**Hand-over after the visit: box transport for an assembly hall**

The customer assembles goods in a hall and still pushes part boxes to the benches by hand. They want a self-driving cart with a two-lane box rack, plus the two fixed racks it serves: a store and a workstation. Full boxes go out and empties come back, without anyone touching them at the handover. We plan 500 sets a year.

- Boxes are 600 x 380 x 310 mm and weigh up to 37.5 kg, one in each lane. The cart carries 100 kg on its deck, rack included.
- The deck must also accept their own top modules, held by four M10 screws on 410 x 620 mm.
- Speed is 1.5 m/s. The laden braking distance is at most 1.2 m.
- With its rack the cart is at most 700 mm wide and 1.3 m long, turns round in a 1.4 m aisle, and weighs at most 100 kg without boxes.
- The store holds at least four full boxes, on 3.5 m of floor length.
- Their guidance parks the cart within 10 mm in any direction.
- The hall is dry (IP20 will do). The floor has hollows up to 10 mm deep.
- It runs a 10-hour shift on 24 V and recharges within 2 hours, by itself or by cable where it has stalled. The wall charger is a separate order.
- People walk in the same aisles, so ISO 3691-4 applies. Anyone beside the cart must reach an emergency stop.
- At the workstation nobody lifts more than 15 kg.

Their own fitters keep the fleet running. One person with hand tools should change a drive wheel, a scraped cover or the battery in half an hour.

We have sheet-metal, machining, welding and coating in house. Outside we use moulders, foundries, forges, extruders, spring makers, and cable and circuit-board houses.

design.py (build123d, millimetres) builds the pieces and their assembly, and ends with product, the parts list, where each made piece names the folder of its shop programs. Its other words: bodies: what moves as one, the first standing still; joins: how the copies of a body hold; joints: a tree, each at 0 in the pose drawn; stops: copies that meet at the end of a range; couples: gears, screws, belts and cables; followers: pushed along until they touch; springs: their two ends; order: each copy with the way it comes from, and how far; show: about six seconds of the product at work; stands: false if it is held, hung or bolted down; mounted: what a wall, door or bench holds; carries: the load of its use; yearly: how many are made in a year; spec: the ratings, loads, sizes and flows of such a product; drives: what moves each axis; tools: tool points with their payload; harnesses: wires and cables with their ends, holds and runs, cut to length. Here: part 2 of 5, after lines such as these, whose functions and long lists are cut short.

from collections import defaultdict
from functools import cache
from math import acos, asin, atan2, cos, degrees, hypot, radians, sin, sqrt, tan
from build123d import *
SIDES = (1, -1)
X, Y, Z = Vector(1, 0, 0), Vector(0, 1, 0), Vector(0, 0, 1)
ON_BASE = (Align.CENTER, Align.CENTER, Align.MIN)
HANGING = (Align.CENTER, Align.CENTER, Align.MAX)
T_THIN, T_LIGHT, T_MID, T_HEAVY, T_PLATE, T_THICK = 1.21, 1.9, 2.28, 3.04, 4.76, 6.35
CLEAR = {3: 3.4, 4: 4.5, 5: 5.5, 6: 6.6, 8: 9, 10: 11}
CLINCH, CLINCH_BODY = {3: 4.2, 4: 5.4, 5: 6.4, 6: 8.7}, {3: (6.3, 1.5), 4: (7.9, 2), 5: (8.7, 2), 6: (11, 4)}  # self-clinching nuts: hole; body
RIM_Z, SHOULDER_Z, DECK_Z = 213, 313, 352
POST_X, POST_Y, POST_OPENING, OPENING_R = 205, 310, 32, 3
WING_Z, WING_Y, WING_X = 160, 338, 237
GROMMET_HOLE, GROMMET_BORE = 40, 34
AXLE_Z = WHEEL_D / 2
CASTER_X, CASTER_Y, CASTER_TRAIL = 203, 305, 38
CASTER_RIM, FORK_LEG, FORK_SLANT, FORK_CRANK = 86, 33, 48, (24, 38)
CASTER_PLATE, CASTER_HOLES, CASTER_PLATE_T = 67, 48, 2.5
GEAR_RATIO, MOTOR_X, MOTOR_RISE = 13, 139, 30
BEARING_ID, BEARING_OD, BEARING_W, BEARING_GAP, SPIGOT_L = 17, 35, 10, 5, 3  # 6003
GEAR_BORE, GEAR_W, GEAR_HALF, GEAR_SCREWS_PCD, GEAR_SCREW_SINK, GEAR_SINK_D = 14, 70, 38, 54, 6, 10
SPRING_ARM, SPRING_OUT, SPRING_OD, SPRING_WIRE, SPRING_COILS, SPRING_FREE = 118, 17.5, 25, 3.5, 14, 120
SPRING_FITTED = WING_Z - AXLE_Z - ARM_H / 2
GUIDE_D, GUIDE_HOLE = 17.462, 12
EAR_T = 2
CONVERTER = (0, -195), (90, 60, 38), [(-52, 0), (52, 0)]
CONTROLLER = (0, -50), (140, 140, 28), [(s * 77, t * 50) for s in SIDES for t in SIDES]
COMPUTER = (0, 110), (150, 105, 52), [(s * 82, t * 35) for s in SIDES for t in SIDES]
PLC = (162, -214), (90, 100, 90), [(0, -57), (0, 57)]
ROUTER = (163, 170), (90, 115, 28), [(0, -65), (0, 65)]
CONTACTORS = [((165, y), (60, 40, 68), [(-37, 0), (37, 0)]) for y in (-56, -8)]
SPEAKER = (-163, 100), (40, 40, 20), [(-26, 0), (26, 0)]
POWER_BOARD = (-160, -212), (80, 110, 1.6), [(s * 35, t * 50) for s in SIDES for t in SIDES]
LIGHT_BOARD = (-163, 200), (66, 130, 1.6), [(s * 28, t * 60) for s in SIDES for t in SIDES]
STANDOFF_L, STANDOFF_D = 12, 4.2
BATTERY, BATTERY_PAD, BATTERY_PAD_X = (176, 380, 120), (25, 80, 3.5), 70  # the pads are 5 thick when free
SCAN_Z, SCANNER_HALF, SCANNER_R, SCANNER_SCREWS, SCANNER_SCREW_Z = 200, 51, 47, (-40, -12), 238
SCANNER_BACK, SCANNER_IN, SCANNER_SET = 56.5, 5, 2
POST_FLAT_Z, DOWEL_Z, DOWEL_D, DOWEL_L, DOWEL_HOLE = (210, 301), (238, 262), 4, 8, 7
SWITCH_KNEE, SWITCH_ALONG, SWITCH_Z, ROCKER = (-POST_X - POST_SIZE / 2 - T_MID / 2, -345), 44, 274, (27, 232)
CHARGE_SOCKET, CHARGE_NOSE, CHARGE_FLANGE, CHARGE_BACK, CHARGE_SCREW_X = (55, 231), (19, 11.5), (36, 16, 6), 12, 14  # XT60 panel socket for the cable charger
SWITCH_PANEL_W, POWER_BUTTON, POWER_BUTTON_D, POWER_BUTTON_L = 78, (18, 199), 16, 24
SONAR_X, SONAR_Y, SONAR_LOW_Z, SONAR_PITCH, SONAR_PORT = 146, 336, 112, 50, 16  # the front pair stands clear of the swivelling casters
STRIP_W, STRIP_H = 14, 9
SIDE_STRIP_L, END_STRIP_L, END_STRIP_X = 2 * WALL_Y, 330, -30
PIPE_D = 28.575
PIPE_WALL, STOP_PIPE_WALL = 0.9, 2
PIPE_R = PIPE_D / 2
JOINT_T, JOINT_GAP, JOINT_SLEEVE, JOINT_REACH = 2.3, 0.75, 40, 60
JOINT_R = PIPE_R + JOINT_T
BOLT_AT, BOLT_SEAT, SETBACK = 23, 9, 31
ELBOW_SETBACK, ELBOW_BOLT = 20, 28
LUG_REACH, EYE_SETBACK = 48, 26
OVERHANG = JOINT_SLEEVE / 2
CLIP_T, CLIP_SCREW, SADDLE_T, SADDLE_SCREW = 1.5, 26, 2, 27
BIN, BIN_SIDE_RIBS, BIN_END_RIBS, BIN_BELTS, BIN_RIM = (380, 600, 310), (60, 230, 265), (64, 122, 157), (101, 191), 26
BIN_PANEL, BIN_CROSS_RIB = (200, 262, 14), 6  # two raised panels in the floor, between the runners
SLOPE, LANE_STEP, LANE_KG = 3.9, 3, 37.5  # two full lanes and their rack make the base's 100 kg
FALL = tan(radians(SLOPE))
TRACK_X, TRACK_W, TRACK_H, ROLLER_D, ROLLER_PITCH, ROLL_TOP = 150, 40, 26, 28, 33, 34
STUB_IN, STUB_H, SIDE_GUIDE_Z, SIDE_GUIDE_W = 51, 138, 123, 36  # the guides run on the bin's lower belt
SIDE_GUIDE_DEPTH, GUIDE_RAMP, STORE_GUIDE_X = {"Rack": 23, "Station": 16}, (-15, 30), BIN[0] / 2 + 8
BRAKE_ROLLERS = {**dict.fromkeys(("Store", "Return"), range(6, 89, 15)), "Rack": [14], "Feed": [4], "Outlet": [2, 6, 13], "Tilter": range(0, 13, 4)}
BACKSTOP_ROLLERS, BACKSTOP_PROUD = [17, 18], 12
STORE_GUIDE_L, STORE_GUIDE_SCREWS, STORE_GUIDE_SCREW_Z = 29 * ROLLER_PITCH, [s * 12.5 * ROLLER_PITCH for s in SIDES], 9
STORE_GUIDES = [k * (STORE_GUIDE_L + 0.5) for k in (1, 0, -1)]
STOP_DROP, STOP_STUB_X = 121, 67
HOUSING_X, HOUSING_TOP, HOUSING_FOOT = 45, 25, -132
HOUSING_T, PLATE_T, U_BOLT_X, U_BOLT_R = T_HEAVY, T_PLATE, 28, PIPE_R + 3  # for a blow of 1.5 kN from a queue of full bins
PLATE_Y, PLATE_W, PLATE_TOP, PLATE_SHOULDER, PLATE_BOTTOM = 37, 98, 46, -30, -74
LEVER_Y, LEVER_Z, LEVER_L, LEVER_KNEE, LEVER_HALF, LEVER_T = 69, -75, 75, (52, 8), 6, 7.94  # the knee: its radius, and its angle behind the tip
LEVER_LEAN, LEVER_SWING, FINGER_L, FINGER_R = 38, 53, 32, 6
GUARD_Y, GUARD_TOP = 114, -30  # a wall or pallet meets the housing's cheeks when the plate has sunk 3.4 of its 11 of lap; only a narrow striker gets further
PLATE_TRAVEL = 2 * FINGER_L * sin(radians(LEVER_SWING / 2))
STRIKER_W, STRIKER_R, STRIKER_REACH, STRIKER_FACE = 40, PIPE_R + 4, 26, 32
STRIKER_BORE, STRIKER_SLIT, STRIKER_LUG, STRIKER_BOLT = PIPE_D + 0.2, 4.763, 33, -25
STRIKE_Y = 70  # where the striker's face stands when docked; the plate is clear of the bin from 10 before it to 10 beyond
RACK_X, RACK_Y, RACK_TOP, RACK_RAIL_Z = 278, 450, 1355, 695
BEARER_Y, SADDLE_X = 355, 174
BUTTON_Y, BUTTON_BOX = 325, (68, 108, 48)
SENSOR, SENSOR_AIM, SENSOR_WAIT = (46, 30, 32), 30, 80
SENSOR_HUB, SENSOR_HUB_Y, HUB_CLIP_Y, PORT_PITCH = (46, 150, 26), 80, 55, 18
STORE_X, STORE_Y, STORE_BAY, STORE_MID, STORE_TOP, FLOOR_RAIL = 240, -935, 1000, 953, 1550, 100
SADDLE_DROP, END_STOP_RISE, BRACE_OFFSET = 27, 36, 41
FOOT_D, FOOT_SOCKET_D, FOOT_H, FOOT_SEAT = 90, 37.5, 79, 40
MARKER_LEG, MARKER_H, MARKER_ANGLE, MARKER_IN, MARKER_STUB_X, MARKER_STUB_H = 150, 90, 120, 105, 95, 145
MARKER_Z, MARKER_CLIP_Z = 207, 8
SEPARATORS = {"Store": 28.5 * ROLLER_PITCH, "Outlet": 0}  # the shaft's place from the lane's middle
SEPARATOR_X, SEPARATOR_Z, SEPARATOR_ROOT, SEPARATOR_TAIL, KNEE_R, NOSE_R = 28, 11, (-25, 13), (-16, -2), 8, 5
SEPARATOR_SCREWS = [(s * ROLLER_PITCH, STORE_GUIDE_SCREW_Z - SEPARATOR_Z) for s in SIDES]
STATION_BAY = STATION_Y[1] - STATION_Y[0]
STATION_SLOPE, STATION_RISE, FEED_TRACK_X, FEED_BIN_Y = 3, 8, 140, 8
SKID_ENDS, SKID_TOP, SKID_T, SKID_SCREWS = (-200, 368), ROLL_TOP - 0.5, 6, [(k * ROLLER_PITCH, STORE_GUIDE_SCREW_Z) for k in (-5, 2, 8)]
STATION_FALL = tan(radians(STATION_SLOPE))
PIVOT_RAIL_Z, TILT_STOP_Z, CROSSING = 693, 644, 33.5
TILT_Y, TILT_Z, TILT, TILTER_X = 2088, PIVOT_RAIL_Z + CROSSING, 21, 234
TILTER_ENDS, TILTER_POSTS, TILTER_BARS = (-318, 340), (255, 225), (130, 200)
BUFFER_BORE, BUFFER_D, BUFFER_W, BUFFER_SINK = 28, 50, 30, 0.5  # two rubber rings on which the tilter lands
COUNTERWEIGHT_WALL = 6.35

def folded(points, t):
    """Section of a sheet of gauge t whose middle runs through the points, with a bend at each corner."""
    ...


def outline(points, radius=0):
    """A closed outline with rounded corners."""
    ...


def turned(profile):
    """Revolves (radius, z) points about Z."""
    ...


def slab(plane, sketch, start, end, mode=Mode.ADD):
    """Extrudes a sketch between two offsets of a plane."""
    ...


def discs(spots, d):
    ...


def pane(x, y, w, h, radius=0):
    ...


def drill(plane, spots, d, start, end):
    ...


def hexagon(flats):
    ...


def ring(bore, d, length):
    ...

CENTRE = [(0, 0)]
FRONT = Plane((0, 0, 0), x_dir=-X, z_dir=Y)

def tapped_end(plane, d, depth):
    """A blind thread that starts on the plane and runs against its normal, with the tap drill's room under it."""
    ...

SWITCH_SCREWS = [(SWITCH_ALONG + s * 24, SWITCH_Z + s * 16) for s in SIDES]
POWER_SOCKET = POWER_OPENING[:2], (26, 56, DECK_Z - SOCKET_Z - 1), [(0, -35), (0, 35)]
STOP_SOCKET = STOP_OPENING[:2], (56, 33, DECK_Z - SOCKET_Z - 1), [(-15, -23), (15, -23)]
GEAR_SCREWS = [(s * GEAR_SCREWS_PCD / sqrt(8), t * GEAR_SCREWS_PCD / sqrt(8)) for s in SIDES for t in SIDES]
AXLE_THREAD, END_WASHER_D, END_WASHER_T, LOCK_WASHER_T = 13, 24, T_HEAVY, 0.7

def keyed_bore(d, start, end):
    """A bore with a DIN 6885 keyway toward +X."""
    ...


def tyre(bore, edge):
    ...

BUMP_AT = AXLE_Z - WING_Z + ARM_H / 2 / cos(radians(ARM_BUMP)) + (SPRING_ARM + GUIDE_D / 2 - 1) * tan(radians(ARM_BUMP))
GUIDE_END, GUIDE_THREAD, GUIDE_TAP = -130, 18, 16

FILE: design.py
GUIDE_PROFILE = [(0, GUIDE_END), (3, GUIDE_END), (4, GUIDE_END + 1), (4, BUMP_AT), (GUIDE_D / 2 - 1, BUMP_AT), (GUIDE_D / 2, BUMP_AT + 1), (GUIDE_D / 2, 0), (0, 0)]


def make_spring_guide():
    with BuildPart() as part:
        turned(GUIDE_PROFILE)
        tapped_end(Plane.XY, 8, GUIDE_TAP)
    return part.part


def make_drive_spring():
    return ring(SPRING_OD - 2 * SPRING_WIRE, SPRING_OD, SPRING_FITTED)


# The gearmotor's parts: X along the rotor, Y up, Z along the hollow output, which has a flange face on both sides.
ROTOR = Plane((0, MOTOR_RISE, 0), x_dir=Y, z_dir=X)
MOTOR_END, BRAKE_END, ENCODER_END = 195, -81, -113
MOTOR_D, BRAKE_D, ENCODER_D = 76, 56, 50


def make_gear_case():
    with BuildPart() as part:
        slab(Plane.XY, pane(0, 12, 2 * GEAR_HALF, 2 * GEAR_HALF + 24, 14), -GEAR_W / 2, GEAR_W / 2)
        slab(Plane.XY, discs(CENTRE, BEARING_OD - 0.04), -GEAR_W / 2 - SPIGOT_L, GEAR_W / 2 + SPIGOT_L)
        slab(ROTOR, discs(CENTRE, BRAKE_D), -GEAR_HALF, GEAR_HALF)
        drill(Plane.XY, CENTRE, 25.1, -GEAR_W, GEAR_W)
        drill(Plane.XY, CENTRE, 56, -14, 14)
        drill(ROTOR, CENTRE, 10.1, -GEAR_HALF, GEAR_HALF)
        drill(ROTOR, CENTRE, 24, -26, 26)
        for plane in (Plane.XY, Plane.YX):
            drill(plane, GEAR_SCREWS, 5, GEAR_W / 2 - 14, GEAR_W / 2)
            drill(plane, CENTRE, 30, GEAR_W / 2, GEAR_W)
    return part.part


def make_gear_wheel():
    end = GEAR_W / 2
    with BuildPart() as part:
        turned([(0, -end), (12.5, -end), (12.5, -9), (22.5, -9), (22.5, 9), (12.5, 9), (12.5, end), (11, end), (11, end + SPIGOT_L), (0, end + SPIGOT_L)])
        keyed_bore(GEAR_BORE, -GEAR_W, GEAR_W)
    return part.part


def make_motor_stator():
    r = MOTOR_D / 2
    with BuildPart() as part:
        turned([(5.05, GEAR_HALF), (r - 4, GEAR_HALF), (r, GEAR_HALF + 4), (r, MOTOR_END - 5), (r - 5, MOTOR_END), (0, MOTOR_END), (0, MOTOR_END - 4),
                (5.05, MOTOR_END - 4), (5.05, MOTOR_END - 14), (25, MOTOR_END - 14), (25, GEAR_HALF + 14), (5.05, GEAR_HALF + 14)])
    return part.part


def make_motor_rotor():
    """Encoder disc, brake disc, worm, armature and commutator on one shaft."""
    with BuildPart() as part:
        slab(Plane.XY, discs(CENTRE, 10), ENCODER_END + 8, MOTOR_END - 5)
        for d, start, end in ((36, -99, -97), (42, -52, -47), (14, -20, 20), (49, 56, 156), (26, 160, 178)):
            slab(Plane.XY, discs(CENTRE, d), start, end)
    return part.part


def make_motor_brake():
    r = BRAKE_D / 2
    with BuildPart() as part:
        turned([(6, -GEAR_HALF), (r, -GEAR_HALF), (r, BRAKE_END), (6, BRAKE_END), (6, -52.2), (22, -52.2), (22, -46.8), (6, -46.8)])
    return part.part


def make_motor_encoder():
    r = ENCODER_D / 2
    with BuildPart() as part:
        turned([(r - 3, BRAKE_END), (r, BRAKE_END), (r, ENCODER_END + 3), (r - 3, ENCODER_END), (0, ENCODER_END), (0, ENCODER_END + 3), (r - 3, ENCODER_END + 3)])
    return part.part


# ---------------------------------------------------------------- Casters

def make_caster_plate():
    with BuildPart() as part:
        slab(Plane.XY, pane(0, 0, CASTER_PLATE, CASTER_PLATE, 8), -CASTER_PLATE_T, 0)
        turned([(0, 0), (25, 0), (25, -7), (8, -7), (8, -15.2), (14, -15.2), (14, -18), (0, -18)])
        with GridLocations(CASTER_HOLES, CASTER_HOLES, 2, 2):
            Hole(CLEAR[6] / 2)
    return part.part


def make_caster_fork():
    """A pressed head, and two slanting legs that are cranked in toward the riveted axle."""
    axle = Vector(-CASTER_TRAIL, AXLE_Z - WING_Z)
    leg = lambda along, across: axle + Vector(along, across).rotate(Axis.Z, FORK_SLANT)
    half, (low, high) = FORK_LEG / 2, FORK_CRANK
    side = outline([(16, -20), (16, -30), (25, -36), leg(76, -half), leg(-19, -half), leg(-22, 0), leg(-19, half), leg(54, half), (-22, -36), (-16, -30), (-16, -20)], 2)
    with BuildPart() as part:
        for s in SIDES:
            crank = [(17, -30), (20, -30), (20, low), (23, high), (23, 130), (20, 130), (20, high), (17, low)]
            slab(Plane((0, axle.X, axle.Y)).rotated((FORK_SLANT, 0, 0)), outline([(s * x, y) for x, y in crank]), -60, 60)
        slab(Plane.YZ, side, -23, 23, Mode.INTERSECT)
        turned([(8.1, -7.1), (25, -7.1), (28.5, -10), (28.5, -27), (26, -31), (19, -31), (19, -15.1), (8.1, -15.1)])
        slab(Plane.YZ, discs([axle], 8), -20, 20)
        for s in SIDES:
            with Locations(Plane((s * 20, axle.X, axle.Y), z_dir=X * s)):
                Cone(10.5, 8.5, 3, align=ON_BASE)
    return part.part


def make_caster_wheel():
    rim = CASTER_RIM / 2
    half = [(4.05, 16.8), (12, 16.8), (14, 15), (rim - 4, 15), (rim - 3.5, 12), (rim - 2, 12), (rim - 1.5, 15), (rim, 15)]
    with BuildPart() as part:
        turned(half + [(r, -z) for r, z in reversed(half)])
    return part.part


def make_caster_tyre():
    return tyre(CASTER_RIM, 11)


# ---------------------------------------------------------------- Electric units

MOUTH = {"SB50": (36.5, 17, 15.5), "XT60": (17, 9.5, 8), "D-sub 9": (32, 16, 6.5), "USB-A": (17, 9, 12.5), "USB-C": (13, 7.5, 7), "RJ45": (14.5, 14, 13.5),
         "barrel": (10.5, 10.5, 10), "JST VH 2": (9, 9.5, 7.5), "JST XH 2": (8.5, 6.7, 5.5), "JST XH 4": (13.3, 6.7, 5.5), "JST PH 4": (11, 5.5, 5),
         "JST PH 3": (9, 5.5, 5), "Micro-Fit 2x2": (8, 8, 6.5), "Micro-Fit 2x4": (14, 8, 6.5), "pluggable 3.81 2": (9.5, 12, 6.5)}

STOP_PLUG_X, SERVICE_LAN, SERVICE_USB = -13, (13, 7), (13, -9)

# Sockets of each unit: kind, the mouth's middle about the unit's base, and the way the plug comes out
SOCKETS = {
    "Battery": {"power": ("SB50", (-10, -140, BATTERY[2] + 4), Z), "data": ("D-sub 9", (50, -140, BATTERY[2]), Z),
                "charge": ("XT60", (-55, -160, BATTERY[2]), Z), "cable charge": ("XT60", (-55, -178, BATTERY[2]), Z)},
    "Charge socket": {"front": ("XT60", (0, 0, T_MID), Z)},
    "Converter": {"in": ("JST VH 2", (-32, 0, 38), Z), "out": ("Micro-Fit 2x2", (-12, 0, 38), Z)},
    "Motor controller": {"right motor": ("XT60", (52, 55, 28), Z), "left motor": ("XT60", (-52, 55, 28), Z),
                         "safety": ("Micro-Fit 2x4", (38, -28, 28), Z), "logic": ("JST XH 2", (-38, -28, 28), Z),
                         "right encoder": ("JST XH 4", (58, -60, 28), Z), "left encoder": ("JST XH 4", (-58, -60, 28), Z), "usb": ("USB-C", (15, 0, 28), Z)},
    "Computer": {"right camera": ("USB-A", (30, 52.5, 14), Y), "left camera": ("USB-A", (5, 52.5, 14), Y), "front scanner": ("USB-A", (-20, 52.5, 32), Y),
                 "board": ("JST XH 4", (-55, 52.5, 32), Y), "lan": ("RJ45", (58, 52.5, 30), Y), "service": ("USB-A", (-38, 52.5, 14), Y),
                 "power": ("Micro-Fit 2x2", (-12, -42, 46), Z), "controller": ("USB-A", (15, -42, 46), Z), "rear scanner": ("USB-A", (60, -42, 46), Z),
                 "battery": ("JST XH 4", (38, -42, 46), Z)},
    "Safety PLC": {"rear scanner": ("Micro-Fit 2x4", (-5, -38, 90), Z), "power": ("pluggable 3.81 2", (-32, -30, 90), Z),
                   "front scanner": ("Micro-Fit 2x4", (-12, -8, 90), Z), "button": ("Micro-Fit 2x4", (-12, 14, 90), Z),
                   "contactors": ("Micro-Fit 2x4", (22, 38, 90), Z), "lan": ("RJ45", (-5, 38, 90), Z),
                   "right brake": ("pluggable 3.81 2", (-34, 38, 90), Z), "left brake": ("pluggable 3.81 2", (-34, 14, 90), Z),
                   "controller": ("Micro-Fit 2x4", (-34, -8, 90), Z), "release": ("pluggable 3.81 2", (14, -30, 90), Z)},
    "Router": {"computer": ("RJ45", (-5, 40, 28), Z), "plc": ("RJ45", (-6, -40, 28), Z), "service": ("RJ45", (18, 40, 28), Z), "power": ("barrel", (22, -40, 28), Z)},
    "Contactor": {"coil": ("JST XH 4", (22, 0, 52), Z)},
    "Power socket": {"back": ("JST VH 2", (0, 0, 0), -Z)},
    "Stop socket": {"back": ("Micro-Fit 2x4", (STOP_PLUG_X, 0, 0), -Z), "lan": ("RJ45", (*SERVICE_LAN, 0), -Z), "usb": ("USB-A", (*SERVICE_USB, 0), -Z)},
    "Ultrasonic module": {"back": ("JST PH 4", (0, 0, 0), -Z)},
    "Depth camera": {"usb": ("USB-C", (0, 0, 0), -Z)},
    "End light": {s: ("JST PH 3", (s * END_STRIP_L / 2, 0, STRIP_H / 2), X * s) for s in SIDES},
}


def pin_row(out):
    return Y if out.X else X


def cut_sockets(piece):
    for kind, at, out in SOCKETS[piece].values():
        (w, h, depth), mouth = MOUTH[kind], Plane(at, x_dir=pin_row(out), z_dir=out)
        slab(mouth, pane(0, 0, w, h), -depth, 1, Mode.SUBTRACT)
        slab(mouth, pane(0, 0, w / 2, 1.5), -depth, -1)  # contacts


def case(unit, radius=3):
    """A unit's box, with an ear for each screw."""
    _, (w, length, h), spots = unit
    slab(Plane.XY, pane(0, 0, w, length, radius), 0, h)
    for x, y in spots:
        slab(Plane.XY, pane(x, y, 16, 16, 3), 0, EAR_T)
    drill(Plane.XY, spots, CLEAR[4], 0, EAR_T)


def fins(x, y, count, length, top, depth):
    with Locations((x, y, top)):
        with GridLocations(8, 0, count, 1):
            Box(5, length, depth, align=HANGING, mode=Mode.SUBTRACT)


def make_battery():
    w, length, h = BATTERY
    with BuildPart() as part:
        slab(Plane.XZ, pane(0, h / 2, w, h, 5), -length / 2, length / 2)
        slab(Plane.XY, pane(*SOCKETS["Battery"]["power"][1][:2], 44, 24, 2), h, h + 4)
        slab(Plane.XZ, pane(0, 54, 108, 52, 8), length / 2 - 9, length / 2, Mode.SUBTRACT)
        slab(Plane.XZ, pane(0, 56, 96, 40, 10) - pane(0, 56, 84, 28, 4), length / 2 - 9, length / 2 - 2)  # folding handle
        cut_sockets("Battery")
    return part.part


def make_converter():
    with BuildPart() as part:
        case(CONVERTER)
        fins(20, 0, 5, 60, 38, 8)
        cut_sockets("Converter")
    return part.part


CONTROLLER_STUDS, CONTACTOR_STUDS = {"plus": (45, 5, 30), "minus": (15, -58, 30), "return": (-25, -58, 30)}, [(-20, 0, 70), (2, 0, 70)]
SWITCH_STUDS = {"battery": (7, -10, -30), "drive": (7, 10, -30), "board": (-12, 0, -30)}


def studs(spots, way):
    for at in spots:
        slab(Plane(at, z_dir=way), hexagon(10), -2, 0)
        slab(Plane(at, z_dir=way), discs(CENTRE, 6), 0, 9)


def make_motor_controller():
    with BuildPart() as part:
        case(CONTROLLER)
        fins(0, 48, 7, 44, 28, 6)
        studs(CONTROLLER_STUDS.values(), Z)
        cut_sockets("Motor controller")
    return part.part


def make_computer():
    with BuildPart() as part:
        case(COMPUTER)
        slab(Plane.XY, pane(0, -43, 160, 22), 46, 52, Mode.SUBTRACT)
        fins(0, 0, 17, 105, 52, 6)
        cut_sockets("Computer")
    return part.part


def make_safety_plc():
    with BuildPart() as part:
        case(PLC)
        for y in (-19, 3, 26):
            slab(Plane.XY, pane(0, y, 100, 1), 88, 90, Mode.SUBTRACT)
        cut_sockets("Safety PLC")
    return part.part


def make_router():
    with BuildPart() as part:
        case(ROUTER, 8)
        cut_sockets("Router")
    return part.part


def make_contactor():
    with BuildPart() as part:
        case(CONTACTORS[0])
        slab(Plane.XY, pane(24, 0, 20, 50), 52, 70, Mode.SUBTRACT)
        studs(CONTACTOR_STUDS, Z)
        cut_sockets("Contactor")
    return part.part


def make_speaker():
    with BuildPart() as part:
        case(SPEAKER)
        with Locations((0, 0, SPEAKER[1][2])):
            Cone(6, 17, 5, align=HANGING, mode=Mode.SUBTRACT)
    return part.part


def make_power_socket():
    with BuildPart() as part:
        case(POWER_SOCKET)
        drill(Plane.XY, [(0, -13), (0, 13)], 16, 18, 40)
        cut_sockets("Power socket")
    return part.part


def make_stop_socket():
    top = STOP_SOCKET[1][2]
    with BuildPart() as part:
        case(STOP_SOCKET)
        slab(Plane.XY, Pos(STOP_PLUG_X, 0) * (discs(CENTRE, 16) - discs(CENTRE, 8)), top - 9.5, top, Mode.SUBTRACT)  # M12 for the button
        slab(Plane.XY, pane(*SERVICE_LAN, 14.5, 14), top - 13, top, Mode.SUBTRACT)  # RJ45
        slab(Plane.XY, pane(*SERVICE_USB, 13, 6), top - 12, top, Mode.SUBTRACT)  # USB-A
        cut_sockets("Stop socket")
    return part.part


def make_main_switch():
    """Z runs out through the panel from its inner face."""
    ears = [(u - SWITCH_ALONG, v - SWITCH_Z) for u, v in SWITCH_SCREWS]
    with BuildPart() as part:
        turned([(0, -28), (21, -28), (21, 0), (10, 0), (10, 8), (20, 10), (20, 26), (17, 29), (0, 29)])
        drill(Plane.XY, [(23 * cos(radians(a)), 23 * sin(radians(a))) for a in range(0, 360, 45)], 11, 8, 30)
        slab(Plane.XY, pane(0, 0, 58, 44, 5), -7, 0)
        drill(Plane.XY, ears, 4, -7, 0)
        studs(SWITCH_STUDS.values(), -Z)
    return part.part


def make_rocker_switch():
    with BuildPart() as part:
        Box(21, 15, 2, align=ON_BASE)
        Box(19, 12.7, 11, align=HANGING)
        slab(Plane.XZ, outline([(-8, 2), (8, 2), (8, 5), (-8, 3)]), -5, 5)
        with Locations((-3.5, 0, -11), (3.5, 0, -11)):
            Box(0.8, 4.8, 6, align=HANGING)
    return part.part


def make_charge_socket():
    """Takes the cable charger's XT60 plug; Z runs out through the panel from its inner face."""
    w, h, t = CHARGE_FLANGE
    with BuildPart() as part:
        slab(Plane.XY, pane(0, 0, w, h, 3), -t, 0)
        slab(Plane.XY, pane(0, 0, *CHARGE_NOSE, 1), -CHARGE_BACK, T_MID)
        drill(Plane.XY, [(s * CHARGE_SCREW_X, 0) for s in SIDES], 3, -t, 0)
        cut_sockets("Charge socket")
    return part.part


def make_power_button():
    """Stands in the gap under the top shell; Z runs out from the panel's face."""
    r = POWER_BUTTON_D / 2
    with BuildPart() as part:
        turned([(0, -POWER_BUTTON_L), (r, -POWER_BUTTON_L), (r, 0), (11, 0), (11, 2), (9.5, 3.5), (7.5, 3.5), (7.5, 5), (0, 5.5)])
    return part.part


def make_power_button_nut():
    return nut(POWER_BUTTON_D, 19, 4)


def make_battery_pad():
    with BuildPart() as part:
        Box(*BATTERY_PAD, align=ON_BASE)
    return part.part


SCANNER_TOP, HOOD_BOTTOM, SCANNER_LEAD_Z, SCANNER_LEADS = 298, 146, 287, (-20, -36)


def make_scanner():
    """Hangs upside down; X is its line of sight, Z counts from the floor."""
    with BuildPart() as part:
        slab(Plane.XY, pane(-SCANNER_BACK / 2, 0, SCANNER_BACK, 2 * SCANNER_HALF, 5), RIM_Z, SCANNER_TOP)
        chamfer(part.faces().sort_by(Axis.Z)[-1].edges(), 3)
        turned([(0, RIM_Z), (SCANNER_R, RIM_Z), (SCANNER_R, SCANNER_TOP - 3), (SCANNER_R - 3, SCANNER_TOP), (0, SCANNER_TOP)])
        for s in SIDES:
            drill(Plane.XZ, [(u, SCANNER_SCREW_Z) for u in SCANNER_SCREWS], 5, s * (SCANNER_HALF - 10), s * SCANNER_HALF)
    return part.part


def make_scanner_hood():
    with BuildPart() as part:
        turned([(0, HOOD_BOTTOM), (50, HOOD_BOTTOM), (50, 150), (42, 151), (42, 155), (44, 156), (46, 169), (46, 171), (45, 171.5), (45, 175),
                (35, 203), (42, 206), (46, 210), (46, RIM_Z), (0, RIM_Z)])
    return part.part


def make_depth_camera():
    with BuildPart() as part:
        slab(Plane.XY, pane(0, 0, 46, 42, 6), 0, 22)
        drill(Plane.XY, [(-11, 0), (11, 0)], 11, 20.5, 22)
        drill(Plane.XY, [(0, -10), (0, 10)], 3, 0, 6)
        cut_sockets("Depth camera")
    return part.part


def make_ultrasonic_module():
    with BuildPart() as part:
        slab(Plane.XY, pane(0, 0, SONAR_PITCH + 8, 22, 3), 0, EAR_T)
        slab(Plane.XY, pane(0, 0, 42, 22, 3), 0, 9)
        slab(Plane.XY, discs([(-11, 0), (11, 0)], 16), 9, 15)
        drill(Plane.XY, [(-11, 0), (11, 0)], 12, 14, 15)
        drill(Plane.XY, [(s * SONAR_PITCH / 2, 0) for s in SIDES], CLEAR[3], 0, EAR_T)
        cut_sockets("Ultrasonic module")
    return part.part


def light_strip(length):
    with BuildPart() as part:
        Box(length, STRIP_W, STRIP_H, align=ON_BASE)
        fillet(part.edges().filter_by(Axis.X).group_by(Axis.Z)[-1], 3)
    return part.part


def make_side_light():
    return light_strip(SIDE_STRIP_L)


def make_end_light():
    """A socket at each end lets it come away with the end plate."""
    with BuildPart() as part:
        add(light_strip(END_STRIP_L))
        cut_sockets("End light")
    return part.part


BUTTON_CLIP_Y, BUTTON_PITCH, BUTTON_GLAND, SENSOR_GLAND, LINK_GLAND = 22, 46, (25, 0, -14), (25, -40, -14), (25, 42, -14)


def make_button_box():
    with BuildPart() as part:
        slab(Plane.XY, pane(0, 0, *BUTTON_BOX[:2], 8), 0, BUTTON_BOX[2])
        chamfer(part.faces().sort_by(Axis.Z)[-1].edges(), 3)
        drill(Plane.XY, [(s * CLIP_SCREW, s * BUTTON_CLIP_Y) for s in SIDES], 4, 0, 8)
        for x, y, z in (BUTTON_GLAND, SENSOR_GLAND, LINK_GLAND):
            slab(Plane.XY, Pos(x, y) * hexagon(13), z, 0)
        for d, high in ((28, 8), (22, 10)):  # reset button
            slab(Plane.XY, discs([(0, -BUTTON_PITCH / 2)], d), BUTTON_BOX[2], BUTTON_BOX[2] + high)
    return part.part


def make_button():
    top = BUTTON_BOX[2]
    with BuildPart() as part:
        turned([(0, top), (14, top), (14, top + 14), (20, top + 16), (20, top + 24), (14, top + 29), (0, top + 30)])
    return part.part


SENSOR_PLUG = (0, -SENSOR[1] / 2, -SENSOR[2] / 2)


def make_lane_sensor():
    """Its back lies on a pipe along Y, and it looks toward -Z."""
    with BuildPart() as part:
        slab(Plane.XY, pane(CLIP_SCREW / 2, 0, *SENSOR[:2], 3), -SENSOR[2], 0)
        drill(Plane.XY, [(CLIP_SCREW / 2 + s * 10, 0) for s in SIDES], 15, -SENSOR[2], 1 - SENSOR[2])
        drill(Plane.XY, [(CLIP_SCREW, 0)], 4, -8, 0)
        slab(Plane(SENSOR_PLUG, z_dir=Y), discs(CENTRE, 12) - discs(CENTRE, 5), 0, 7.5, Mode.SUBTRACT)  # M8 socket
    return part.part


HUB_PORTS, HUB_LINK = [(0, PORT_PITCH * (k - 2.5), -SENSOR_HUB[2]) for k in range(6)], (24, 62, -SENSOR_HUB[2])


def make_sensor_hub():
    """Its back lies on a pipe along Y, and its sockets face -Z."""
    w, length, h = SENSOR_HUB
    with BuildPart() as part:
        slab(Plane.XY, pane(CLIP_SCREW / 2, 0, w, length, 3), -h, 0)
        drill(Plane.XY, [(CLIP_SCREW, s * HUB_CLIP_Y) for s in SIDES], 4, -8, 0)
        for port in HUB_PORTS:
            slab(Plane(port), discs(CENTRE, 12) - discs(CENTRE, 5), 0, 7.5, Mode.SUBTRACT)  # M8 sockets
        slab(Plane(HUB_LINK), discs(CENTRE, 16) - discs(CENTRE, 8), 0, 9.5, Mode.SUBTRACT)  # M12
    return part.part


MOUNT_W, MOUNT_H = 19, 5


def make_tie_mount():
    with BuildPart() as part:
        slab(Plane.XY, pane(0, 0, MOUNT_W, MOUNT_W, 2), 0, 1.5)
        Box(9, 6, MOUNT_H, align=ON_BASE)
        slab(Plane.XY, pane(0, 0, 5, 6), 1.5, MOUNT_H - 1.2, Mode.SUBTRACT)
    return part.part


def grommet(t):
    bore, neck = GROMMET_BORE / 2, GROMMET_HOLE / 2
    with BuildPart() as part:
        turned([(bore, -2), (neck + 2, -2), (neck + 2, 0), (neck, 0), (neck, t), (neck + 2, t), (neck + 2, t + 2), (bore, t + 2)])
    return part.part


def make_wing_grommet():
    return grommet(T_HEAVY)


def make_shelf_grommet():
    return grommet(T_MID)


# ---------------------------------------------------------------- Fasteners

def make_cap_screw(d, length):
    head, socket = {3: (5.5, 2.5), 4: (7, 3), 5: (8.5, 4), 6: (10, 5), 8: (13, 6), 10: (16, 8)}[d]
    with BuildPart() as part:
        Cylinder(d / 2, length, align=HANGING)
        Cylinder(head / 2, d, align=ON_BASE)
        slab(Plane.XY, hexagon(socket), d / 2, d, Mode.SUBTRACT)
    return part.part


def make_button_screw(d, length):
    with BuildPart() as part:
        turned([(0, -length), (d / 2, -length), (d / 2, 0), (0.95 * d, 0), (0.95 * d, 0.1 * d), (0.75 * d, 0.35 * d), (0.4 * d, 0.55 * d), (0, 0.55 * d)])
        slab(Plane.XY, hexagon({3: 2, 4: 2.5, 5: 3, 6: 4}[d]), 0.2 * d, d, Mode.SUBTRACT)
    return part.part


SUNK_HEAD = 13.44  # ISO 10642 M6


def make_foot_screw():
    with BuildPart() as part:
        turned([(0, -16), (3, -16), (3, 3 - SUNK_HEAD / 2), (SUNK_HEAD / 2, 0), (0, 0)])
        slab(Plane.XY, hexagon(4), -2.5, 0, Mode.SUBTRACT)
    return part.part


def make_track_screw():
    with BuildPart() as part:
        turned([(0, -13), (0.4, -13), (2.1, -9.6), (2.1, 0), (4, 0), (4, 2), (2.6, 3.5), (0, 3.5)])
        slab(Plane.XY, pane(0, 0, 4.4, 1) + pane(0, 0, 1, 4.4), 1.6, 3.5, Mode.SUBTRACT)
    return part.part


def make_set_screw():
    with BuildPart() as part:
        turned([(0, -5), (1.5, -5), (2, -4.5), (2, 0), (0, 0)])
        slab(Plane.XY, hexagon(2), -2, 0, Mode.SUBTRACT)
    return part.part


def nut(d, flats, high, collar=0):
    with BuildPart() as part:
        slab(Plane.XY, hexagon(flats), 0, high)
        if collar:
            Cylinder((flats - 1) / 2, collar, align=ON_BASE)
        Hole(d / 2)
    return part.part


def make_joint_nut():
    return nut(6, 10, 5.2)


def make_clip_nut():
    return nut(4, 7, 3.2, 5)


def make_keeper_nut():
    return nut(5, 8, 4.7, 6.2)


def make_u_bolt_nut():
    return nut(6, 10, 5.2, 7)


def make_lock_nut():
    return nut(8, 13, 6.8, 9.2)


def make_droop_washer():
    return ring(8.4, 16, 1.6)


def make_lock_washer():
    return ring(6.4, 10, LOCK_WASHER_T)


def make_clinch_nut(d):
    shank, (across, high) = CLINCH[d] / 2, CLINCH_BODY[d]
    with BuildPart() as part:
        turned([(d / 2, -0.9), (shank, -0.9), (shank, 0), (across / 2, 0), (across / 2, high), (d / 2, high)])
    return part.part


def make_dowel():
    with BuildPart() as part:
        Cylinder(DOWEL_D / 2, DOWEL_L, align=ON_BASE)
        chamfer(part.edges().filter_by(GeomType.CIRCLE), 0.3)
    return part.part


def make_standoff():
    return ring(3, STANDOFF_D, STANDOFF_L)


def make_circlip():
    with BuildPart() as part:
        add(ring(6, 12, 0.7))
        slab(Plane.XY, pane(4, 0, 8, 5.3), 0, 0.7, Mode.SUBTRACT)
    return part.part


# ---------------------------------------------------------------- Circuit boards

BOARD_CORNER, BOARD_HOLE = 3, 3.2


def bare_board(board):
    _, (w, length, t), spots = board
    with BuildPart() as part:
        slab(Plane.XY, pane(0, 0, w, length, BOARD_CORNER), 0, t)
        drill(Plane.XY, spots, BOARD_HOLE, 0, t)
    return part.part


def make_power_board():
    return bare_board(POWER_BOARD)


def make_light_board():
    return bare_board(LIGHT_BOARD)


# ---------------------------------------------------------------- Pipe joints: the through pipe lies along Y, the shells part at z = 0

def rod(start, way, length, r):
    return Solid.make_cylinder(r, length, Plane(start, z_dir=way))

def joint_body(sockets):
    """Both shells of a joint as one; each socket is (start, way, reach, axis of its bolt). The dimples keep the nut from turning."""
    with BuildPart() as body:
        add(rod(-Y * OVERHANG, Y, JOINT_SLEEVE, JOINT_R))
        for start, way, reach, _ in sockets:
            add(rod(start, way, reach, JOINT_R - (0.2 if start.length else 0.1)))
        dimples = [rod(start + way * BOLT_AT + axis * (s * (BOLT_SEAT - JOINT_T)), axis * s, JOINT_R, 7.5) for start, way, _, axis in sockets for s in SIDES]
        for start, way, reach, _ in sockets:
            add(rod(start + way * 12, way, reach - 12, PIPE_R).cut(*dimples), mode=Mode.SUBTRACT)
        add(rod(-Y * OVERHANG, Y, JOINT_SLEEVE, PIPE_R), mode=Mode.SUBTRACT)
        for start, way, _, axis in sockets:
            bolt = Plane(start + way * BOLT_AT, x_dir=axis.cross(way), z_dir=axis)
            drill(bolt, CENTRE, CLEAR[6], -JOINT_R, JOINT_R)
            for s in SIDES:
                slab(bolt, hexagon(10.4), s * BOLT_SEAT, s * 2 * JOINT_R, Mode.SUBTRACT)
    return body.part


def branch(way, axis, reach=JOINT_REACH):
    return Vector(), way, reach, axis


def half_shell(sockets):
    with BuildPart() as part:
        add(joint_body(sockets))
        split(bisect_by=Plane.XY.offset(JOINT_GAP))
    return part.part


def make_tee_shell():
    return half_shell([branch(X, Z)])


def make_cross_shell():
    return half_shell([branch(X, Z), branch(-X, Z)])


def make_right_stub_shell():
    return half_shell([branch(X, Z, STUB_IN + OVERHANG), (X * STUB_IN, Y, JOINT_REACH, Z)])


def make_left_stub_shell():
    with BuildPart() as part:
        add(make_right_stub_shell())
        mirror(about=Plane.XZ, mode=Mode.REPLACE)
    return part.part


def corner_shell(gap, mode):
    with BuildPart() as part:
        add(joint_body([branch(X, Z), branch(Z, X)]))
        with Locations((gap, 0, gap)):
            Box(2 * JOINT_REACH, JOINT_REACH, 2 * JOINT_REACH, align=(Align.MIN, Align.CENTER, Align.MIN), mode=mode)
    return part.part


def make_inner_corner_shell():
    return corner_shell(JOINT_GAP, Mode.INTERSECT)


def make_outer_corner_shell():
    with BuildPart() as part:
        add(corner_shell(-JOINT_GAP, Mode.SUBTRACT))
        slab(Plane((0, 0, 0), x_dir=Y, z_dir=X + Z), pane(0, 0, JOINT_REACH, PIPE_D + 0.1), 0, JOINT_REACH, Mode.SUBTRACT)
    return part.part


def make_elbow_shell():
    with BuildPart() as part:
        with BuildLine() as path:
            FilletPolyline((JOINT_REACH, 0), (0, 0), (0, JOINT_REACH), radius=ELBOW_SETBACK - 1)
        sweep(Plane.YZ.offset(JOINT_REACH) * discs(CENTRE, 2 * JOINT_R), path.wire())
        slab(Plane.XY, outline([(8, 8), (JOINT_REACH, 8), (JOINT_REACH, 18), (18, JOINT_REACH), (8, JOINT_REACH)]), 0, JOINT_GAP + JOINT_T)
        sweep(Plane.YZ.offset(JOINT_REACH) * discs(CENTRE, PIPE_D), path.wire(), mode=Mode.SUBTRACT)
        split(bisect_by=Plane.XY.offset(JOINT_GAP))
        drill(Plane.XY, [(ELBOW_BOLT, ELBOW_BOLT)], CLEAR[6], 0, JOINT_R)
    return part.part


def make_lug_shell():
    with BuildPart() as part:
        add(rod(-Y * OVERHANG, Y, JOINT_SLEEVE, JOINT_R))
        slab(Plane.XY, pane(LUG_REACH / 2, 0, LUG_REACH, 30) + discs([(LUG_REACH, 0)], 30), 0, JOINT_GAP + JOINT_T)
        add(rod(-Y * OVERHANG, Y, JOINT_SLEEVE, PIPE_R), mode=Mode.SUBTRACT)
        split(bisect_by=Plane.XY.offset(JOINT_GAP))
        drill(Plane.XY, [(LUG_REACH, 0)], CLEAR[6], 0, JOINT_R)
    return part.part


def make_eye_shell():
    low = JOINT_GAP + JOINT_T
    with BuildPart() as part:
        add(rod(X * (EYE_SETBACK - 3), X, JOINT_SLEEVE, JOINT_R))
        slab(Plane.XY, pane(EYE_SETBACK / 2, 0, EYE_SETBACK, 28) + discs(CENTRE, 32), low, low + JOINT_T)
        add(rod(X * EYE_SETBACK, X, JOINT_SLEEVE, PIPE_R), mode=Mode.SUBTRACT)
        split(bisect_by=Plane.XY.offset(low))
        drill(Plane.XY, CENTRE, CLEAR[6], 0, JOINT_R)
    return part.part


CLAMP_BOLTS, BLOCK_BOLTS = (-PIPE_R - 5, CROSSING + PIPE_R + 10), [(s * 42, CROSSING - PIPE_R - 6) for s in SIDES]


def make_axle_clamp():
    """Crosses a pipe along X over one along Y; a bolt draws each sleeve shut."""
    low, high = CLAMP_BOLTS
    with BuildPart() as part:
        add(rod(-Y * OVERHANG, Y, JOINT_SLEEVE, JOINT_R))
        add(rod(Z * CROSSING - X * OVERHANG, X, JOINT_SLEEVE, JOINT_R))
        Box(22, 22, CROSSING, align=ON_BASE)
        slab(Plane.XY, pane(0, 0, 2 * JOINT_R, JOINT_SLEEVE), low - 9, 0)
        slab(Plane.XY, pane(0, 0, 22, 2 * (JOINT_GAP + JOINT_T)), CROSSING, high + 8)
        drill(Plane.XZ, CENTRE, PIPE_D, -OVERHANG, OVERHANG)
        Box(PIPE_D, JOINT_SLEEVE, JOINT_SLEEVE, align=HANGING, mode=Mode.SUBTRACT)
        drill(Plane.YZ, [(0, CROSSING)], PIPE_D, -OVERHANG, OVERHANG)
        slab(Plane.XY, pane(0, 0, JOINT_SLEEVE, 2 * JOINT_GAP), CROSSING, high + 8, Mode.SUBTRACT)
        drill(Plane.YZ, [(0, low)], CLEAR[6], -OVERHANG, OVERHANG)
        drill(Plane.XZ, [(0, high)], CLEAR[6], -OVERHANG, OVERHANG)
    return part.part


def make_pivot_block():
    """Turns on the axle; its two wings are slit and bolted round the tilter's rail."""
    half = RACK_X - OVERHANG - TILTER_X - 0.6
    with BuildPart() as part:
        slab(Plane.YZ, outline([(-22, -22), (22, -22), (60, CROSSING - 22), (60, CROSSING + 19), (-60, CROSSING + 19), (-60, CROSSING - 22)], 6), -JOINT_R, JOINT_R)
        slab(Plane.YZ, discs(CENTRE, 37), -half, half)
        drill(Plane.YZ, CENTRE, PIPE_D + 0.5, -half, half)
        drill(Plane.XZ, [(0, CROSSING)], PIPE_D, -60, 60)
        drill(Plane.YZ, BLOCK_BOLTS, CLEAR[6], -half, half)
        for y, _ in BLOCK_BOLTS:
            slab(Plane.XY, pane(0, y, 2 * JOINT_GAP, 38), -22, CROSSING, Mode.SUBTRACT)
    return part.part


def strap(t, ears, screw, d, width):
    """Holds a pipe along Y against a face at z = 0."""
    with BuildPart() as part:
        slab(Plane.XZ, discs([(0, PIPE_R)], PIPE_D + 2 * t) - pane(0, 0, 2 * PIPE_D, PIPE_D), -width / 2, width / 2)
        for s in ears:
            slab(Plane.XY, pane(s * (PIPE_R + t / 2), 0, t, width), 0, PIPE_R)
            slab(Plane.XY, pane(s * (PIPE_R + screw + 8) / 2, 0, screw + 8 - PIPE_R, width), 0, t)
            with BuildSketch():
                with Locations((s * screw, 0)):
                    SlotCenterToCenter(2.5, CLEAR[d])
            extrude(amount=t, mode=Mode.SUBTRACT)
        drill(Plane.XZ, [(0, PIPE_R)], PIPE_D, -width, width)
    return part.part


def make_pipe_clip():
    return strap(CLIP_T, (1,), CLIP_SCREW, 4, 24)


def make_pipe_saddle():
    return strap(SADDLE_T, SIDES, SADDLE_SCREW, 6, 24)


CAP_TOP_R, CAP_H = PIPE_R - 3, 5


def make_pipe_cap():
    plug = PIPE_R - PIPE_WALL + 0.04
    with BuildPart() as part:
        turned([(0, CAP_H), (CAP_TOP_R, CAP_H), (PIPE_R, 2), (PIPE_R, 0), (plug, 0), (plug, -12), (PIPE_R - 3, -12), (PIPE_R - 3, 2), (0, 2)])
    return part.part


def make_striker():
    """A slit collar that a bolt draws shut on a pipe along Z; its nose, toward X, goes in between the cheeks of a bin stop."""
    with BuildPart() as part:
        with BuildSketch():
            Circle(STRIKER_R)
            add(pane(STRIKER_REACH / 2, 0, STRIKER_REACH, STRIKER_FACE, 1.5))
            add(pane(-STRIKER_LUG / 2, 0, STRIKER_LUG, 2 * BOLT_SEAT, 1.5))
            Circle(STRIKER_BORE / 2, mode=Mode.SUBTRACT)
            add(pane(STRIKER_BOLT, 0, PIPE_D, STRIKER_SLIT), mode=Mode.SUBTRACT)
        extrude(amount=STRIKER_W / 2, both=True)
        drill(Plane.XZ, [(STRIKER_BOLT, 0)], CLEAR[6], -BOLT_SEAT, BOLT_SEAT)
    return part.part


def pipe_wall(piece):
    return STOP_PIPE_WALL if piece in ("Stop pipe", "Store stop pipe") else PIPE_WALL


def make_pipe(piece):
    return ring(PIPE_D - 2 * pipe_wall(piece), PIPE_D, PIPES[piece])


def make_tilter_counterweight():
    return ring(PIPE_D - 2 * COUNTERWEIGHT_WALL, PIPE_D, PIPES["Tilter counterweight"])


def make_tilter_buffer():
    return ring(BUFFER_BORE, BUFFER_D, BUFFER_W)


def make_rack_foot():
    x, y = SADDLE_X - POST_X, BEARER_Y - POST_Y
    with BuildPart() as part:
        slab(Plane.XY, outline([(-15, -13), (15, -13), (15, 15), (x + 16, y + 40), (x - 16, y + 40), (x - 16, 8)], 6), -T_THICK / 2, T_THICK / 2)
        drill(Plane.XY, CENTRE, CLEAR[10], -T_THICK, T_THICK)
        drill(Plane.XY, [(x, y + s * SADDLE_SCREW) for s in SIDES], 6, -T_THICK, T_THICK)
    return part.part


FOOT_SINK = 0.2


def make_foot_plate():
    with BuildPart() as part:
        Cylinder(FOOT_D / 2, T_PLATE, align=ON_BASE)
        drill(Plane.XY, [(s * 32, 0) for s in SIDES], CLEAR[8], 0, T_PLATE)  # floor anchors
        with Locations(Plane.YX):
            CounterSinkHole(CLEAR[6] / 2, SUNK_HEAD / 2 + FOOT_SINK, counter_sink_angle=90)
    return part.part


SOCKET_BORE, SET_SCREW_Z, FOOT_THREAD = 29, 62, 14


def make_foot_socket():
    r, bore = FOOT_SOCKET_D / 2, SOCKET_BORE / 2
    with BuildPart() as part:
        turned([(0, T_PLATE), (r, T_PLATE), (r, FOOT_H - 0.5), (r - 0.5, FOOT_H), (bore + 0.5, FOOT_H), (bore, FOOT_H - 0.5), (bore, FOOT_SEAT), (0, FOOT_SEAT)])
        tapped_end(Plane.YX.offset(-T_PLATE), 6, FOOT_THREAD)
        drill(Plane.YZ, [(0, SET_SCREW_Z)], 4, 0, r)
    return part.part


MARKER_SLANT = radians(90 - MARKER_ANGLE / 2)
MARKER_STUB_ALONG = (MARKER_STUB_X - (PIPE_R + T_LIGHT / 2) * sin(MARKER_SLANT)) / cos(MARKER_SLANT)


def marker_leg(side):
    """The middle plane of a leg: X from the apex outward, Z toward the stub behind it."""
    return Plane((0, 0, 0), x_dir=(side * cos(MARKER_SLANT), sin(MARKER_SLANT), 0), z_dir=(side * sin(MARKER_SLANT), -cos(MARKER_SLANT), 0))


def make_marker():
    with BuildPart() as part:
        slab(Plane.XY, folded([marker_leg(-1).x_dir * MARKER_LEG, (0, 0), marker_leg(1).x_dir * MARKER_LEG], T_LIGHT), -MARKER_H / 2, MARKER_H / 2)
        fillet([e for e in part.edges() if abs(e.length - T_LIGHT) < 0.01 and abs(e.center().X) > MARKER_STUB_X], 5)
        for s in SIDES:
            leg = marker_leg(s)
            drill(Plane(leg.x_dir * (MARKER_STUB_ALONG - CLIP_SCREW) + Z * MARKER_CLIP_Z, z_dir=leg.z_dir), CENTRE, CLEAR[4], -T_LIGHT, T_LIGHT)
    return part.part


# ---------------------------------------------------------------- Lanes: Y along the lane, z = 0 at the underside of its tracks

LANES = {"Rack": (2 * RACK_Y, FALL, (0, 0)), "Store": (3 * STORE_BAY, -FALL, (0, 0)), "Return": (3 * STORE_BAY, FALL, (END_STOP_RISE, 0)),
         "Feed": (STATION_BAY, -STATION_FALL, (0, END_STOP_RISE)), "Outlet": (STATION_BAY, STATION_FALL, (0, STATION_RISE)),
         "Tilter": (TILTER_ENDS[1] - TILTER_ENDS[0], 0, (0, 0))}  # run, gradient, and how far each end's pipe stands above the track's underside
TRACKS = {kind: hypot(run, run * gradient) for kind, (run, gradient, _) in LANES.items()}
SIDE_GUIDES = {"Rack": TRACKS["Rack"], "Station": TRACKS["Feed"]}


def roller_spots(length):
    count = int(length // ROLLER_PITCH)
    return [ROLLER_PITCH * (k - (count - 1) / 2) for k in range(count)]


def track_spots(kind):
    return roller_spots(TRACKS[kind] - 40)


def make_track(kind):
    """The channel of a roller track, with a hook at each end that snaps over a cross pipe."""
    length, wall, hook = TRACKS[kind], 1, 2
    _, gradient, rises = LANES[kind]
    pipes = [(s * length / 2 + z * gradient, z) for s, z in zip((-1, 1), rises)]
    middle, channel = (pipes[0][0] + pipes[1][0]) / 2, pipes[1][0] - pipes[0][0] - PIPE_D - 1
    with BuildPart() as part:
        slab(Plane.XY, pane(0, middle, TRACK_W, channel), 0, TRACK_H)
        slab(Plane.XY, pane(0, middle, TRACK_W - 2 * wall, channel - 2 * hook), wall, TRACK_H, Mode.SUBTRACT)
        for s, (y, z) in zip((-1, 1), pipes):
            bow = discs([(y, z)], PIPE_D + 2 * hook + 0.2) - discs([(y, z)], PIPE_D) - pane(y, z - PIPE_R, PIPE_D - 0.8, PIPE_D)
            slab(Plane.YZ, bow, 2 - TRACK_W / 2, TRACK_W / 2 - 2)
            if z > TRACK_H:
                slab(Plane.XY, pane(0, middle + s * (channel - hook) / 2, TRACK_W - 4, hook), TRACK_H, z)
        if kind in ("Store", "Return"):
            for s in SIDES:
                y = s * length / 6
                slab(Plane.XY, pane(0, y, TRACK_W - 4, 30), PIPE_R - SADDLE_DROP * cos(radians(SLOPE)), 0)
            drill(Plane.YZ, [(y + v, STORE_GUIDE_SCREW_Z) for y in STORE_GUIDES for v in STORE_GUIDE_SCREWS], 3.2, -TRACK_W, TRACK_W)
        if kind in SEPARATORS:
            drill(Plane.YZ, [(SEPARATORS[kind] + y, SEPARATOR_Z + z) for y, z in SEPARATOR_SCREWS], 3.2, -TRACK_W, TRACK_W)
        if kind == "Outlet":
            drill(Plane.YZ, SKID_SCREWS, 3.2, -TRACK_W, TRACK_W)
    return part.part


ROLLER_Z = ROLL_TOP - ROLLER_D / 2


def make_rollers(kind):
    gaps = [*BRAKE_ROLLERS.get(kind, []), *(BACKSTOP_ROLLERS if kind == "Rack" else [])]
    with BuildPart() as part:
        slab(Plane.YZ, discs([(y, ROLLER_Z) for k, y in enumerate(track_spots(kind)) if k not in gaps], ROLLER_D), 1 - TRACK_W / 2, TRACK_W / 2 - 1)
    return part.part


INSERT_ROOM, INSERT_FLOOR, INSERT_PIN = TRACK_W - 10, 4, 5
BACKSTOP_Y = sum(track_spots("Rack")[k] for k in BACKSTOP_ROLLERS) / 2
PAWL_REACH, PAWL_ROOM, PAWL_WALL = 24, 30, 2.5
PAWL_SWING = degrees(acos(PAWL_REACH / hypot(PAWL_ROOM, TRACK_H - ROLLER_Z)) - atan2(TRACK_H - ROLLER_Z, PAWL_ROOM))


def insert_case(length, room):
    """Lies in a track's channel, and bears the pin of a roller or a pawl."""
    with BuildPart() as part:
        slab(Plane.XY, pane(0, 0, TRACK_W - 2, length), 1, TRACK_H)
        slab(Plane.XY, pane(0, 0, INSERT_ROOM, room), INSERT_FLOOR, TRACK_H, Mode.SUBTRACT)
        drill(Plane.YZ, [(0, ROLLER_Z)], INSERT_PIN + 0.2, -TRACK_W, TRACK_W)
    return part.part


def on_insert_pin(section):
    with BuildPart() as part:
        slab(Plane.YZ, section, 0.2 - INSERT_ROOM / 2, INSERT_ROOM / 2 - 0.2)
        slab(Plane.YZ, discs([(0, ROLLER_Z)], INSERT_PIN), 1.5 - TRACK_W / 2, TRACK_W / 2 - 1.5)
    return part.part


def make_brake_insert():
    return insert_case(ROLLER_D + 7, ROLLER_D + 2)


def make_brake_roller():
    """Its centrifugal brake acts only above the set speed, so that a bin at rest starts again."""
    return on_insert_pin(discs([(0, ROLLER_Z)], ROLLER_D))


def make_backstop_case():
    return insert_case(2 * ROLLER_PITCH, 2 * PAWL_ROOM)


def make_backstop_pawl():
    """Ducks under a bin that rolls downhill, rises by the weight of its tail, and keeps the bin on the robot when that brakes.
    The nose is cored out from both sides, down to a web; the tail is solid."""
    top, tail = ROLL_TOP + BACKSTOP_PROUD, PAWL_ROOM - 2
    section = outline([(6, INSERT_FLOOR), (tail - 4, INSERT_FLOOR), (tail, 15), (2 - PAWL_REACH, top), (-PAWL_REACH, top), (-PAWL_REACH, ROLL_TOP), (-5, 16)])
    with BuildSketch() as pocket:
        add(section)
        offset(amount=-PAWL_WALL)
        split(bisect_by=Plane.YZ.offset(-INSERT_PIN / 2 - PAWL_WALL), keep=Keep.BOTTOM)
    with BuildPart() as part:
        add(on_insert_pin(section))
        for s in SIDES:
            slab(Plane.YZ, pocket.sketch, s * PAWL_WALL / 2, s * INSERT_ROOM / 2, Mode.SUBTRACT)
    return part.part


def make_outlet_skid():
    """A bin leaves the tilter nose down; its front edge slides on this strip, clear of the gaps between the rollers."""
    (start, end), pipe = SKID_ENDS, TRACKS["Outlet"] / 2 + STATION_RISE * STATION_FALL
    with BuildPart() as part:
        with BuildSketch():
            add(outline([(start, 0), (end, 0), (end, SKID_TOP), (start, SKID_TOP)], 4))
            with Locations((pipe, 0)):
                SlotCenterToCenter(2 * STATION_RISE, PIPE_D + 0.4, rotation=90, mode=Mode.SUBTRACT)
        extrude(amount=SKID_T / 2, both=True)
        drill(Plane.XY, SKID_SCREWS, CLEAR[4], -SKID_T, SKID_T)
    return part.part


def guide_screws(kind):
    return [s * (SIDE_GUIDES[kind] / 2 - CLIP_SCREW) for s in SIDES]


def make_side_guide(kind):
    """A slim track on its side, with a lead-in ramp at each end; its back lies at z = 0."""
    (knee, tip), top = (SIDE_GUIDES[kind] / 2 + y for y in GUIDE_RAMP), SIDE_GUIDE_DEPTH[kind] - 3
    both_ends = lambda half: outline(half + [(-y, z) for y, z in reversed(half)])
    with BuildPart() as part:
        slab(Plane.YZ, both_ends([(tip, 0), (tip, 1), (knee, top)]), -SIDE_GUIDE_W / 2, SIDE_GUIDE_W / 2)
        slab(Plane.YZ, both_ends([(tip - 4, 1), (knee, top - 1), (knee, top + 1)]), 1 - SIDE_GUIDE_W / 2, SIDE_GUIDE_W / 2 - 1, Mode.SUBTRACT)
        slab(Plane.XY, discs([(0, y) for y in guide_screws(kind)], 8), 0, 7)
        drill(Plane.XY, [(0, y) for y in guide_screws(kind)], 4, 0, 7)
    return part.part


def make_guide_rollers(kind):
    d = SIDE_GUIDE_DEPTH[kind] - 3
    with BuildPart() as part:
        slab(Plane.YZ, discs([(y, 3 + d / 2) for y in roller_spots(SIDE_GUIDES[kind] - 60)], d), 1 - SIDE_GUIDE_W / 2, SIDE_GUIDE_W / 2 - 1)
    return part.part


def make_store_guide():
    """Z section on the outer side of a store track; x = 0 is the channel's side."""
    x, z = STORE_GUIDE_X - TRACK_X - TRACK_W / 2 + T_THIN / 2, TRACK_H - 1
    with BuildPart() as part:
        slab(Plane.XZ, folded([(T_THIN / 2, 0), (T_THIN / 2, z), (x, z), (x, 55)], T_THIN), -STORE_GUIDE_L / 2, STORE_GUIDE_L / 2)
        drill(Plane.YZ, [(y, STORE_GUIDE_SCREW_Z) for y in STORE_GUIDE_SCREWS], CLEAR[4], 0, T_THIN)
    return part.part


def make_bin():
    w, length, h = BIN
    with BuildPart() as part:
        with BuildSketch():
            RectangleRounded(w - 20, length - 20, 16)
            with Locations(*[(0, s * y) for s in SIDES for y in BIN_SIDE_RIBS]):
                Rectangle(w - 4, 3)
            with Locations(*[(s * x, 0) for s in SIDES for x in BIN_END_RIBS]):
                Rectangle(3, length - 4)
        extrude(amount=h)
        for z in (0, *BIN_BELTS, h - 3):
            slab(Plane.XY, pane(0, 0, w - 4, length - 4, 10), z, z + 3)
        slab(Plane.XY, pane(0, 0, w, length, 12) - pane(0, 0, w - 5, length - 5, 9.5), h - BIN_RIM, h)
        slab(Plane.XY, pane(0, 0, w - 25, length - 25, 13.5), 3, h, Mode.SUBTRACT)
        slab(Plane.XZ, pane(0, 266, 120, 30, 4), -length, length, Mode.SUBTRACT)
        across, along, high = BIN_PANEL
        slab(Plane.XY, pane(0, 0, across + 6, 2 * along + BIN_CROSS_RIB + 6, 8), 0, high + 3)
        for s in SIDES:
            slab(Plane.XY, pane(0, s * (along + BIN_CROSS_RIB) / 2, across, along, 5), 0, high, Mode.SUBTRACT)
    return part.part


# ---------------------------------------------------------------- Bin stop

HOUSING_SCREW, U_BOLT_LEGS = (0, CLIP_SCREW - STOP_DROP), [(s * U_BOLT_X, t * U_BOLT_R) for s in SIDES for t in SIDES]
STEM_W, STEM_X, STEM_L = 11.5, 15.5, 21  # the stems stay above the housing's foot, clear of the bin that passes under it
HOOK_X, HOOK_W, HOOK_BAR, HOOK_PLAY, HOOK_SCREWS = SEPARATOR_X + 3.5, 15, 6, 2, (-44, -58)
FINGER = Vector(-FINGER_L * cos(radians(LEVER_SWING / 2)), PLATE_TRAVEL / 2)
KEEPER_Z = LEVER_Z + FINGER.Y + FINGER_R + 2.5


def make_stop_housing():
    x, y, reach = HOUSING_X - HOUSING_T / 2, PIPE_R + HOUSING_T / 2, GUARD_Y
    low, foot, middle = HOUSING_FOOT + 8, HOUSING_FOOT + HOUSING_T / 2, PLATE_Y + PLATE_T / 2
    cheek = [(0, HOUSING_TOP), (55, HOUSING_TOP), (STRIKE_Y, GUARD_TOP), (reach, GUARD_TOP), (reach, -46), (LEVER_Y + 15, -90), (32, -90), (32, low), (0, low)]
    slit_floor = PLATE_SHOULDER - PLATE_TRAVEL
    with BuildPart() as part:
        slab(Plane.XY, folded([(-x, reach), (-x, y), (x, y), (x, reach)], HOUSING_T), low, HOUSING_TOP)
        slab(Plane.YZ, outline(cheek, 4), -2 * x, 2 * x, Mode.INTERSECT)
        slab(Plane.YZ, folded([(y, low + 5), (y, foot), (PLATE_Y + 15, foot)], HOUSING_T), -STEM_X - STEM_W, STEM_X + STEM_W)
        slab(Plane.YZ, pane(middle, slit_floor + 50, PLATE_T + 0.9, 100), -2 * x, 2 * x, Mode.SUBTRACT)
        drill(Plane.XY, [(s * STEM_X, middle) for s in SIDES], CLINCH[6], HOUSING_FOOT, low)  # two clinch nuts centre the springs
        for s in SIDES:
            slab(FRONT, pane(s * 20.5, -81.5, 24, 67, 1.5), 0, y + HOUSING_T, Mode.SUBTRACT)
        drill(Plane.YZ, [(LEVER_Y, LEVER_Z)], 8.3, -2 * x, 2 * x)
        for spots, d in (([HOUSING_SCREW], 4), ([(0, KEEPER_Z)], 5), (U_BOLT_LEGS, 6)):
            drill(FRONT, spots, CLEAR[d], 0, y + HOUSING_T)
    return part.part


U_BOLT_TIP = 26


def make_u_bolt():
    """Round a pipe along X, its legs toward +Y."""
    with BuildPart() as part:
        revolve(Plane.XZ * discs([(0, U_BOLT_R)], 6), Axis.X, 180)
        slab(FRONT, discs([(0, s * U_BOLT_R) for s in SIDES], 6), 0, U_BOLT_TIP)
    return part.part
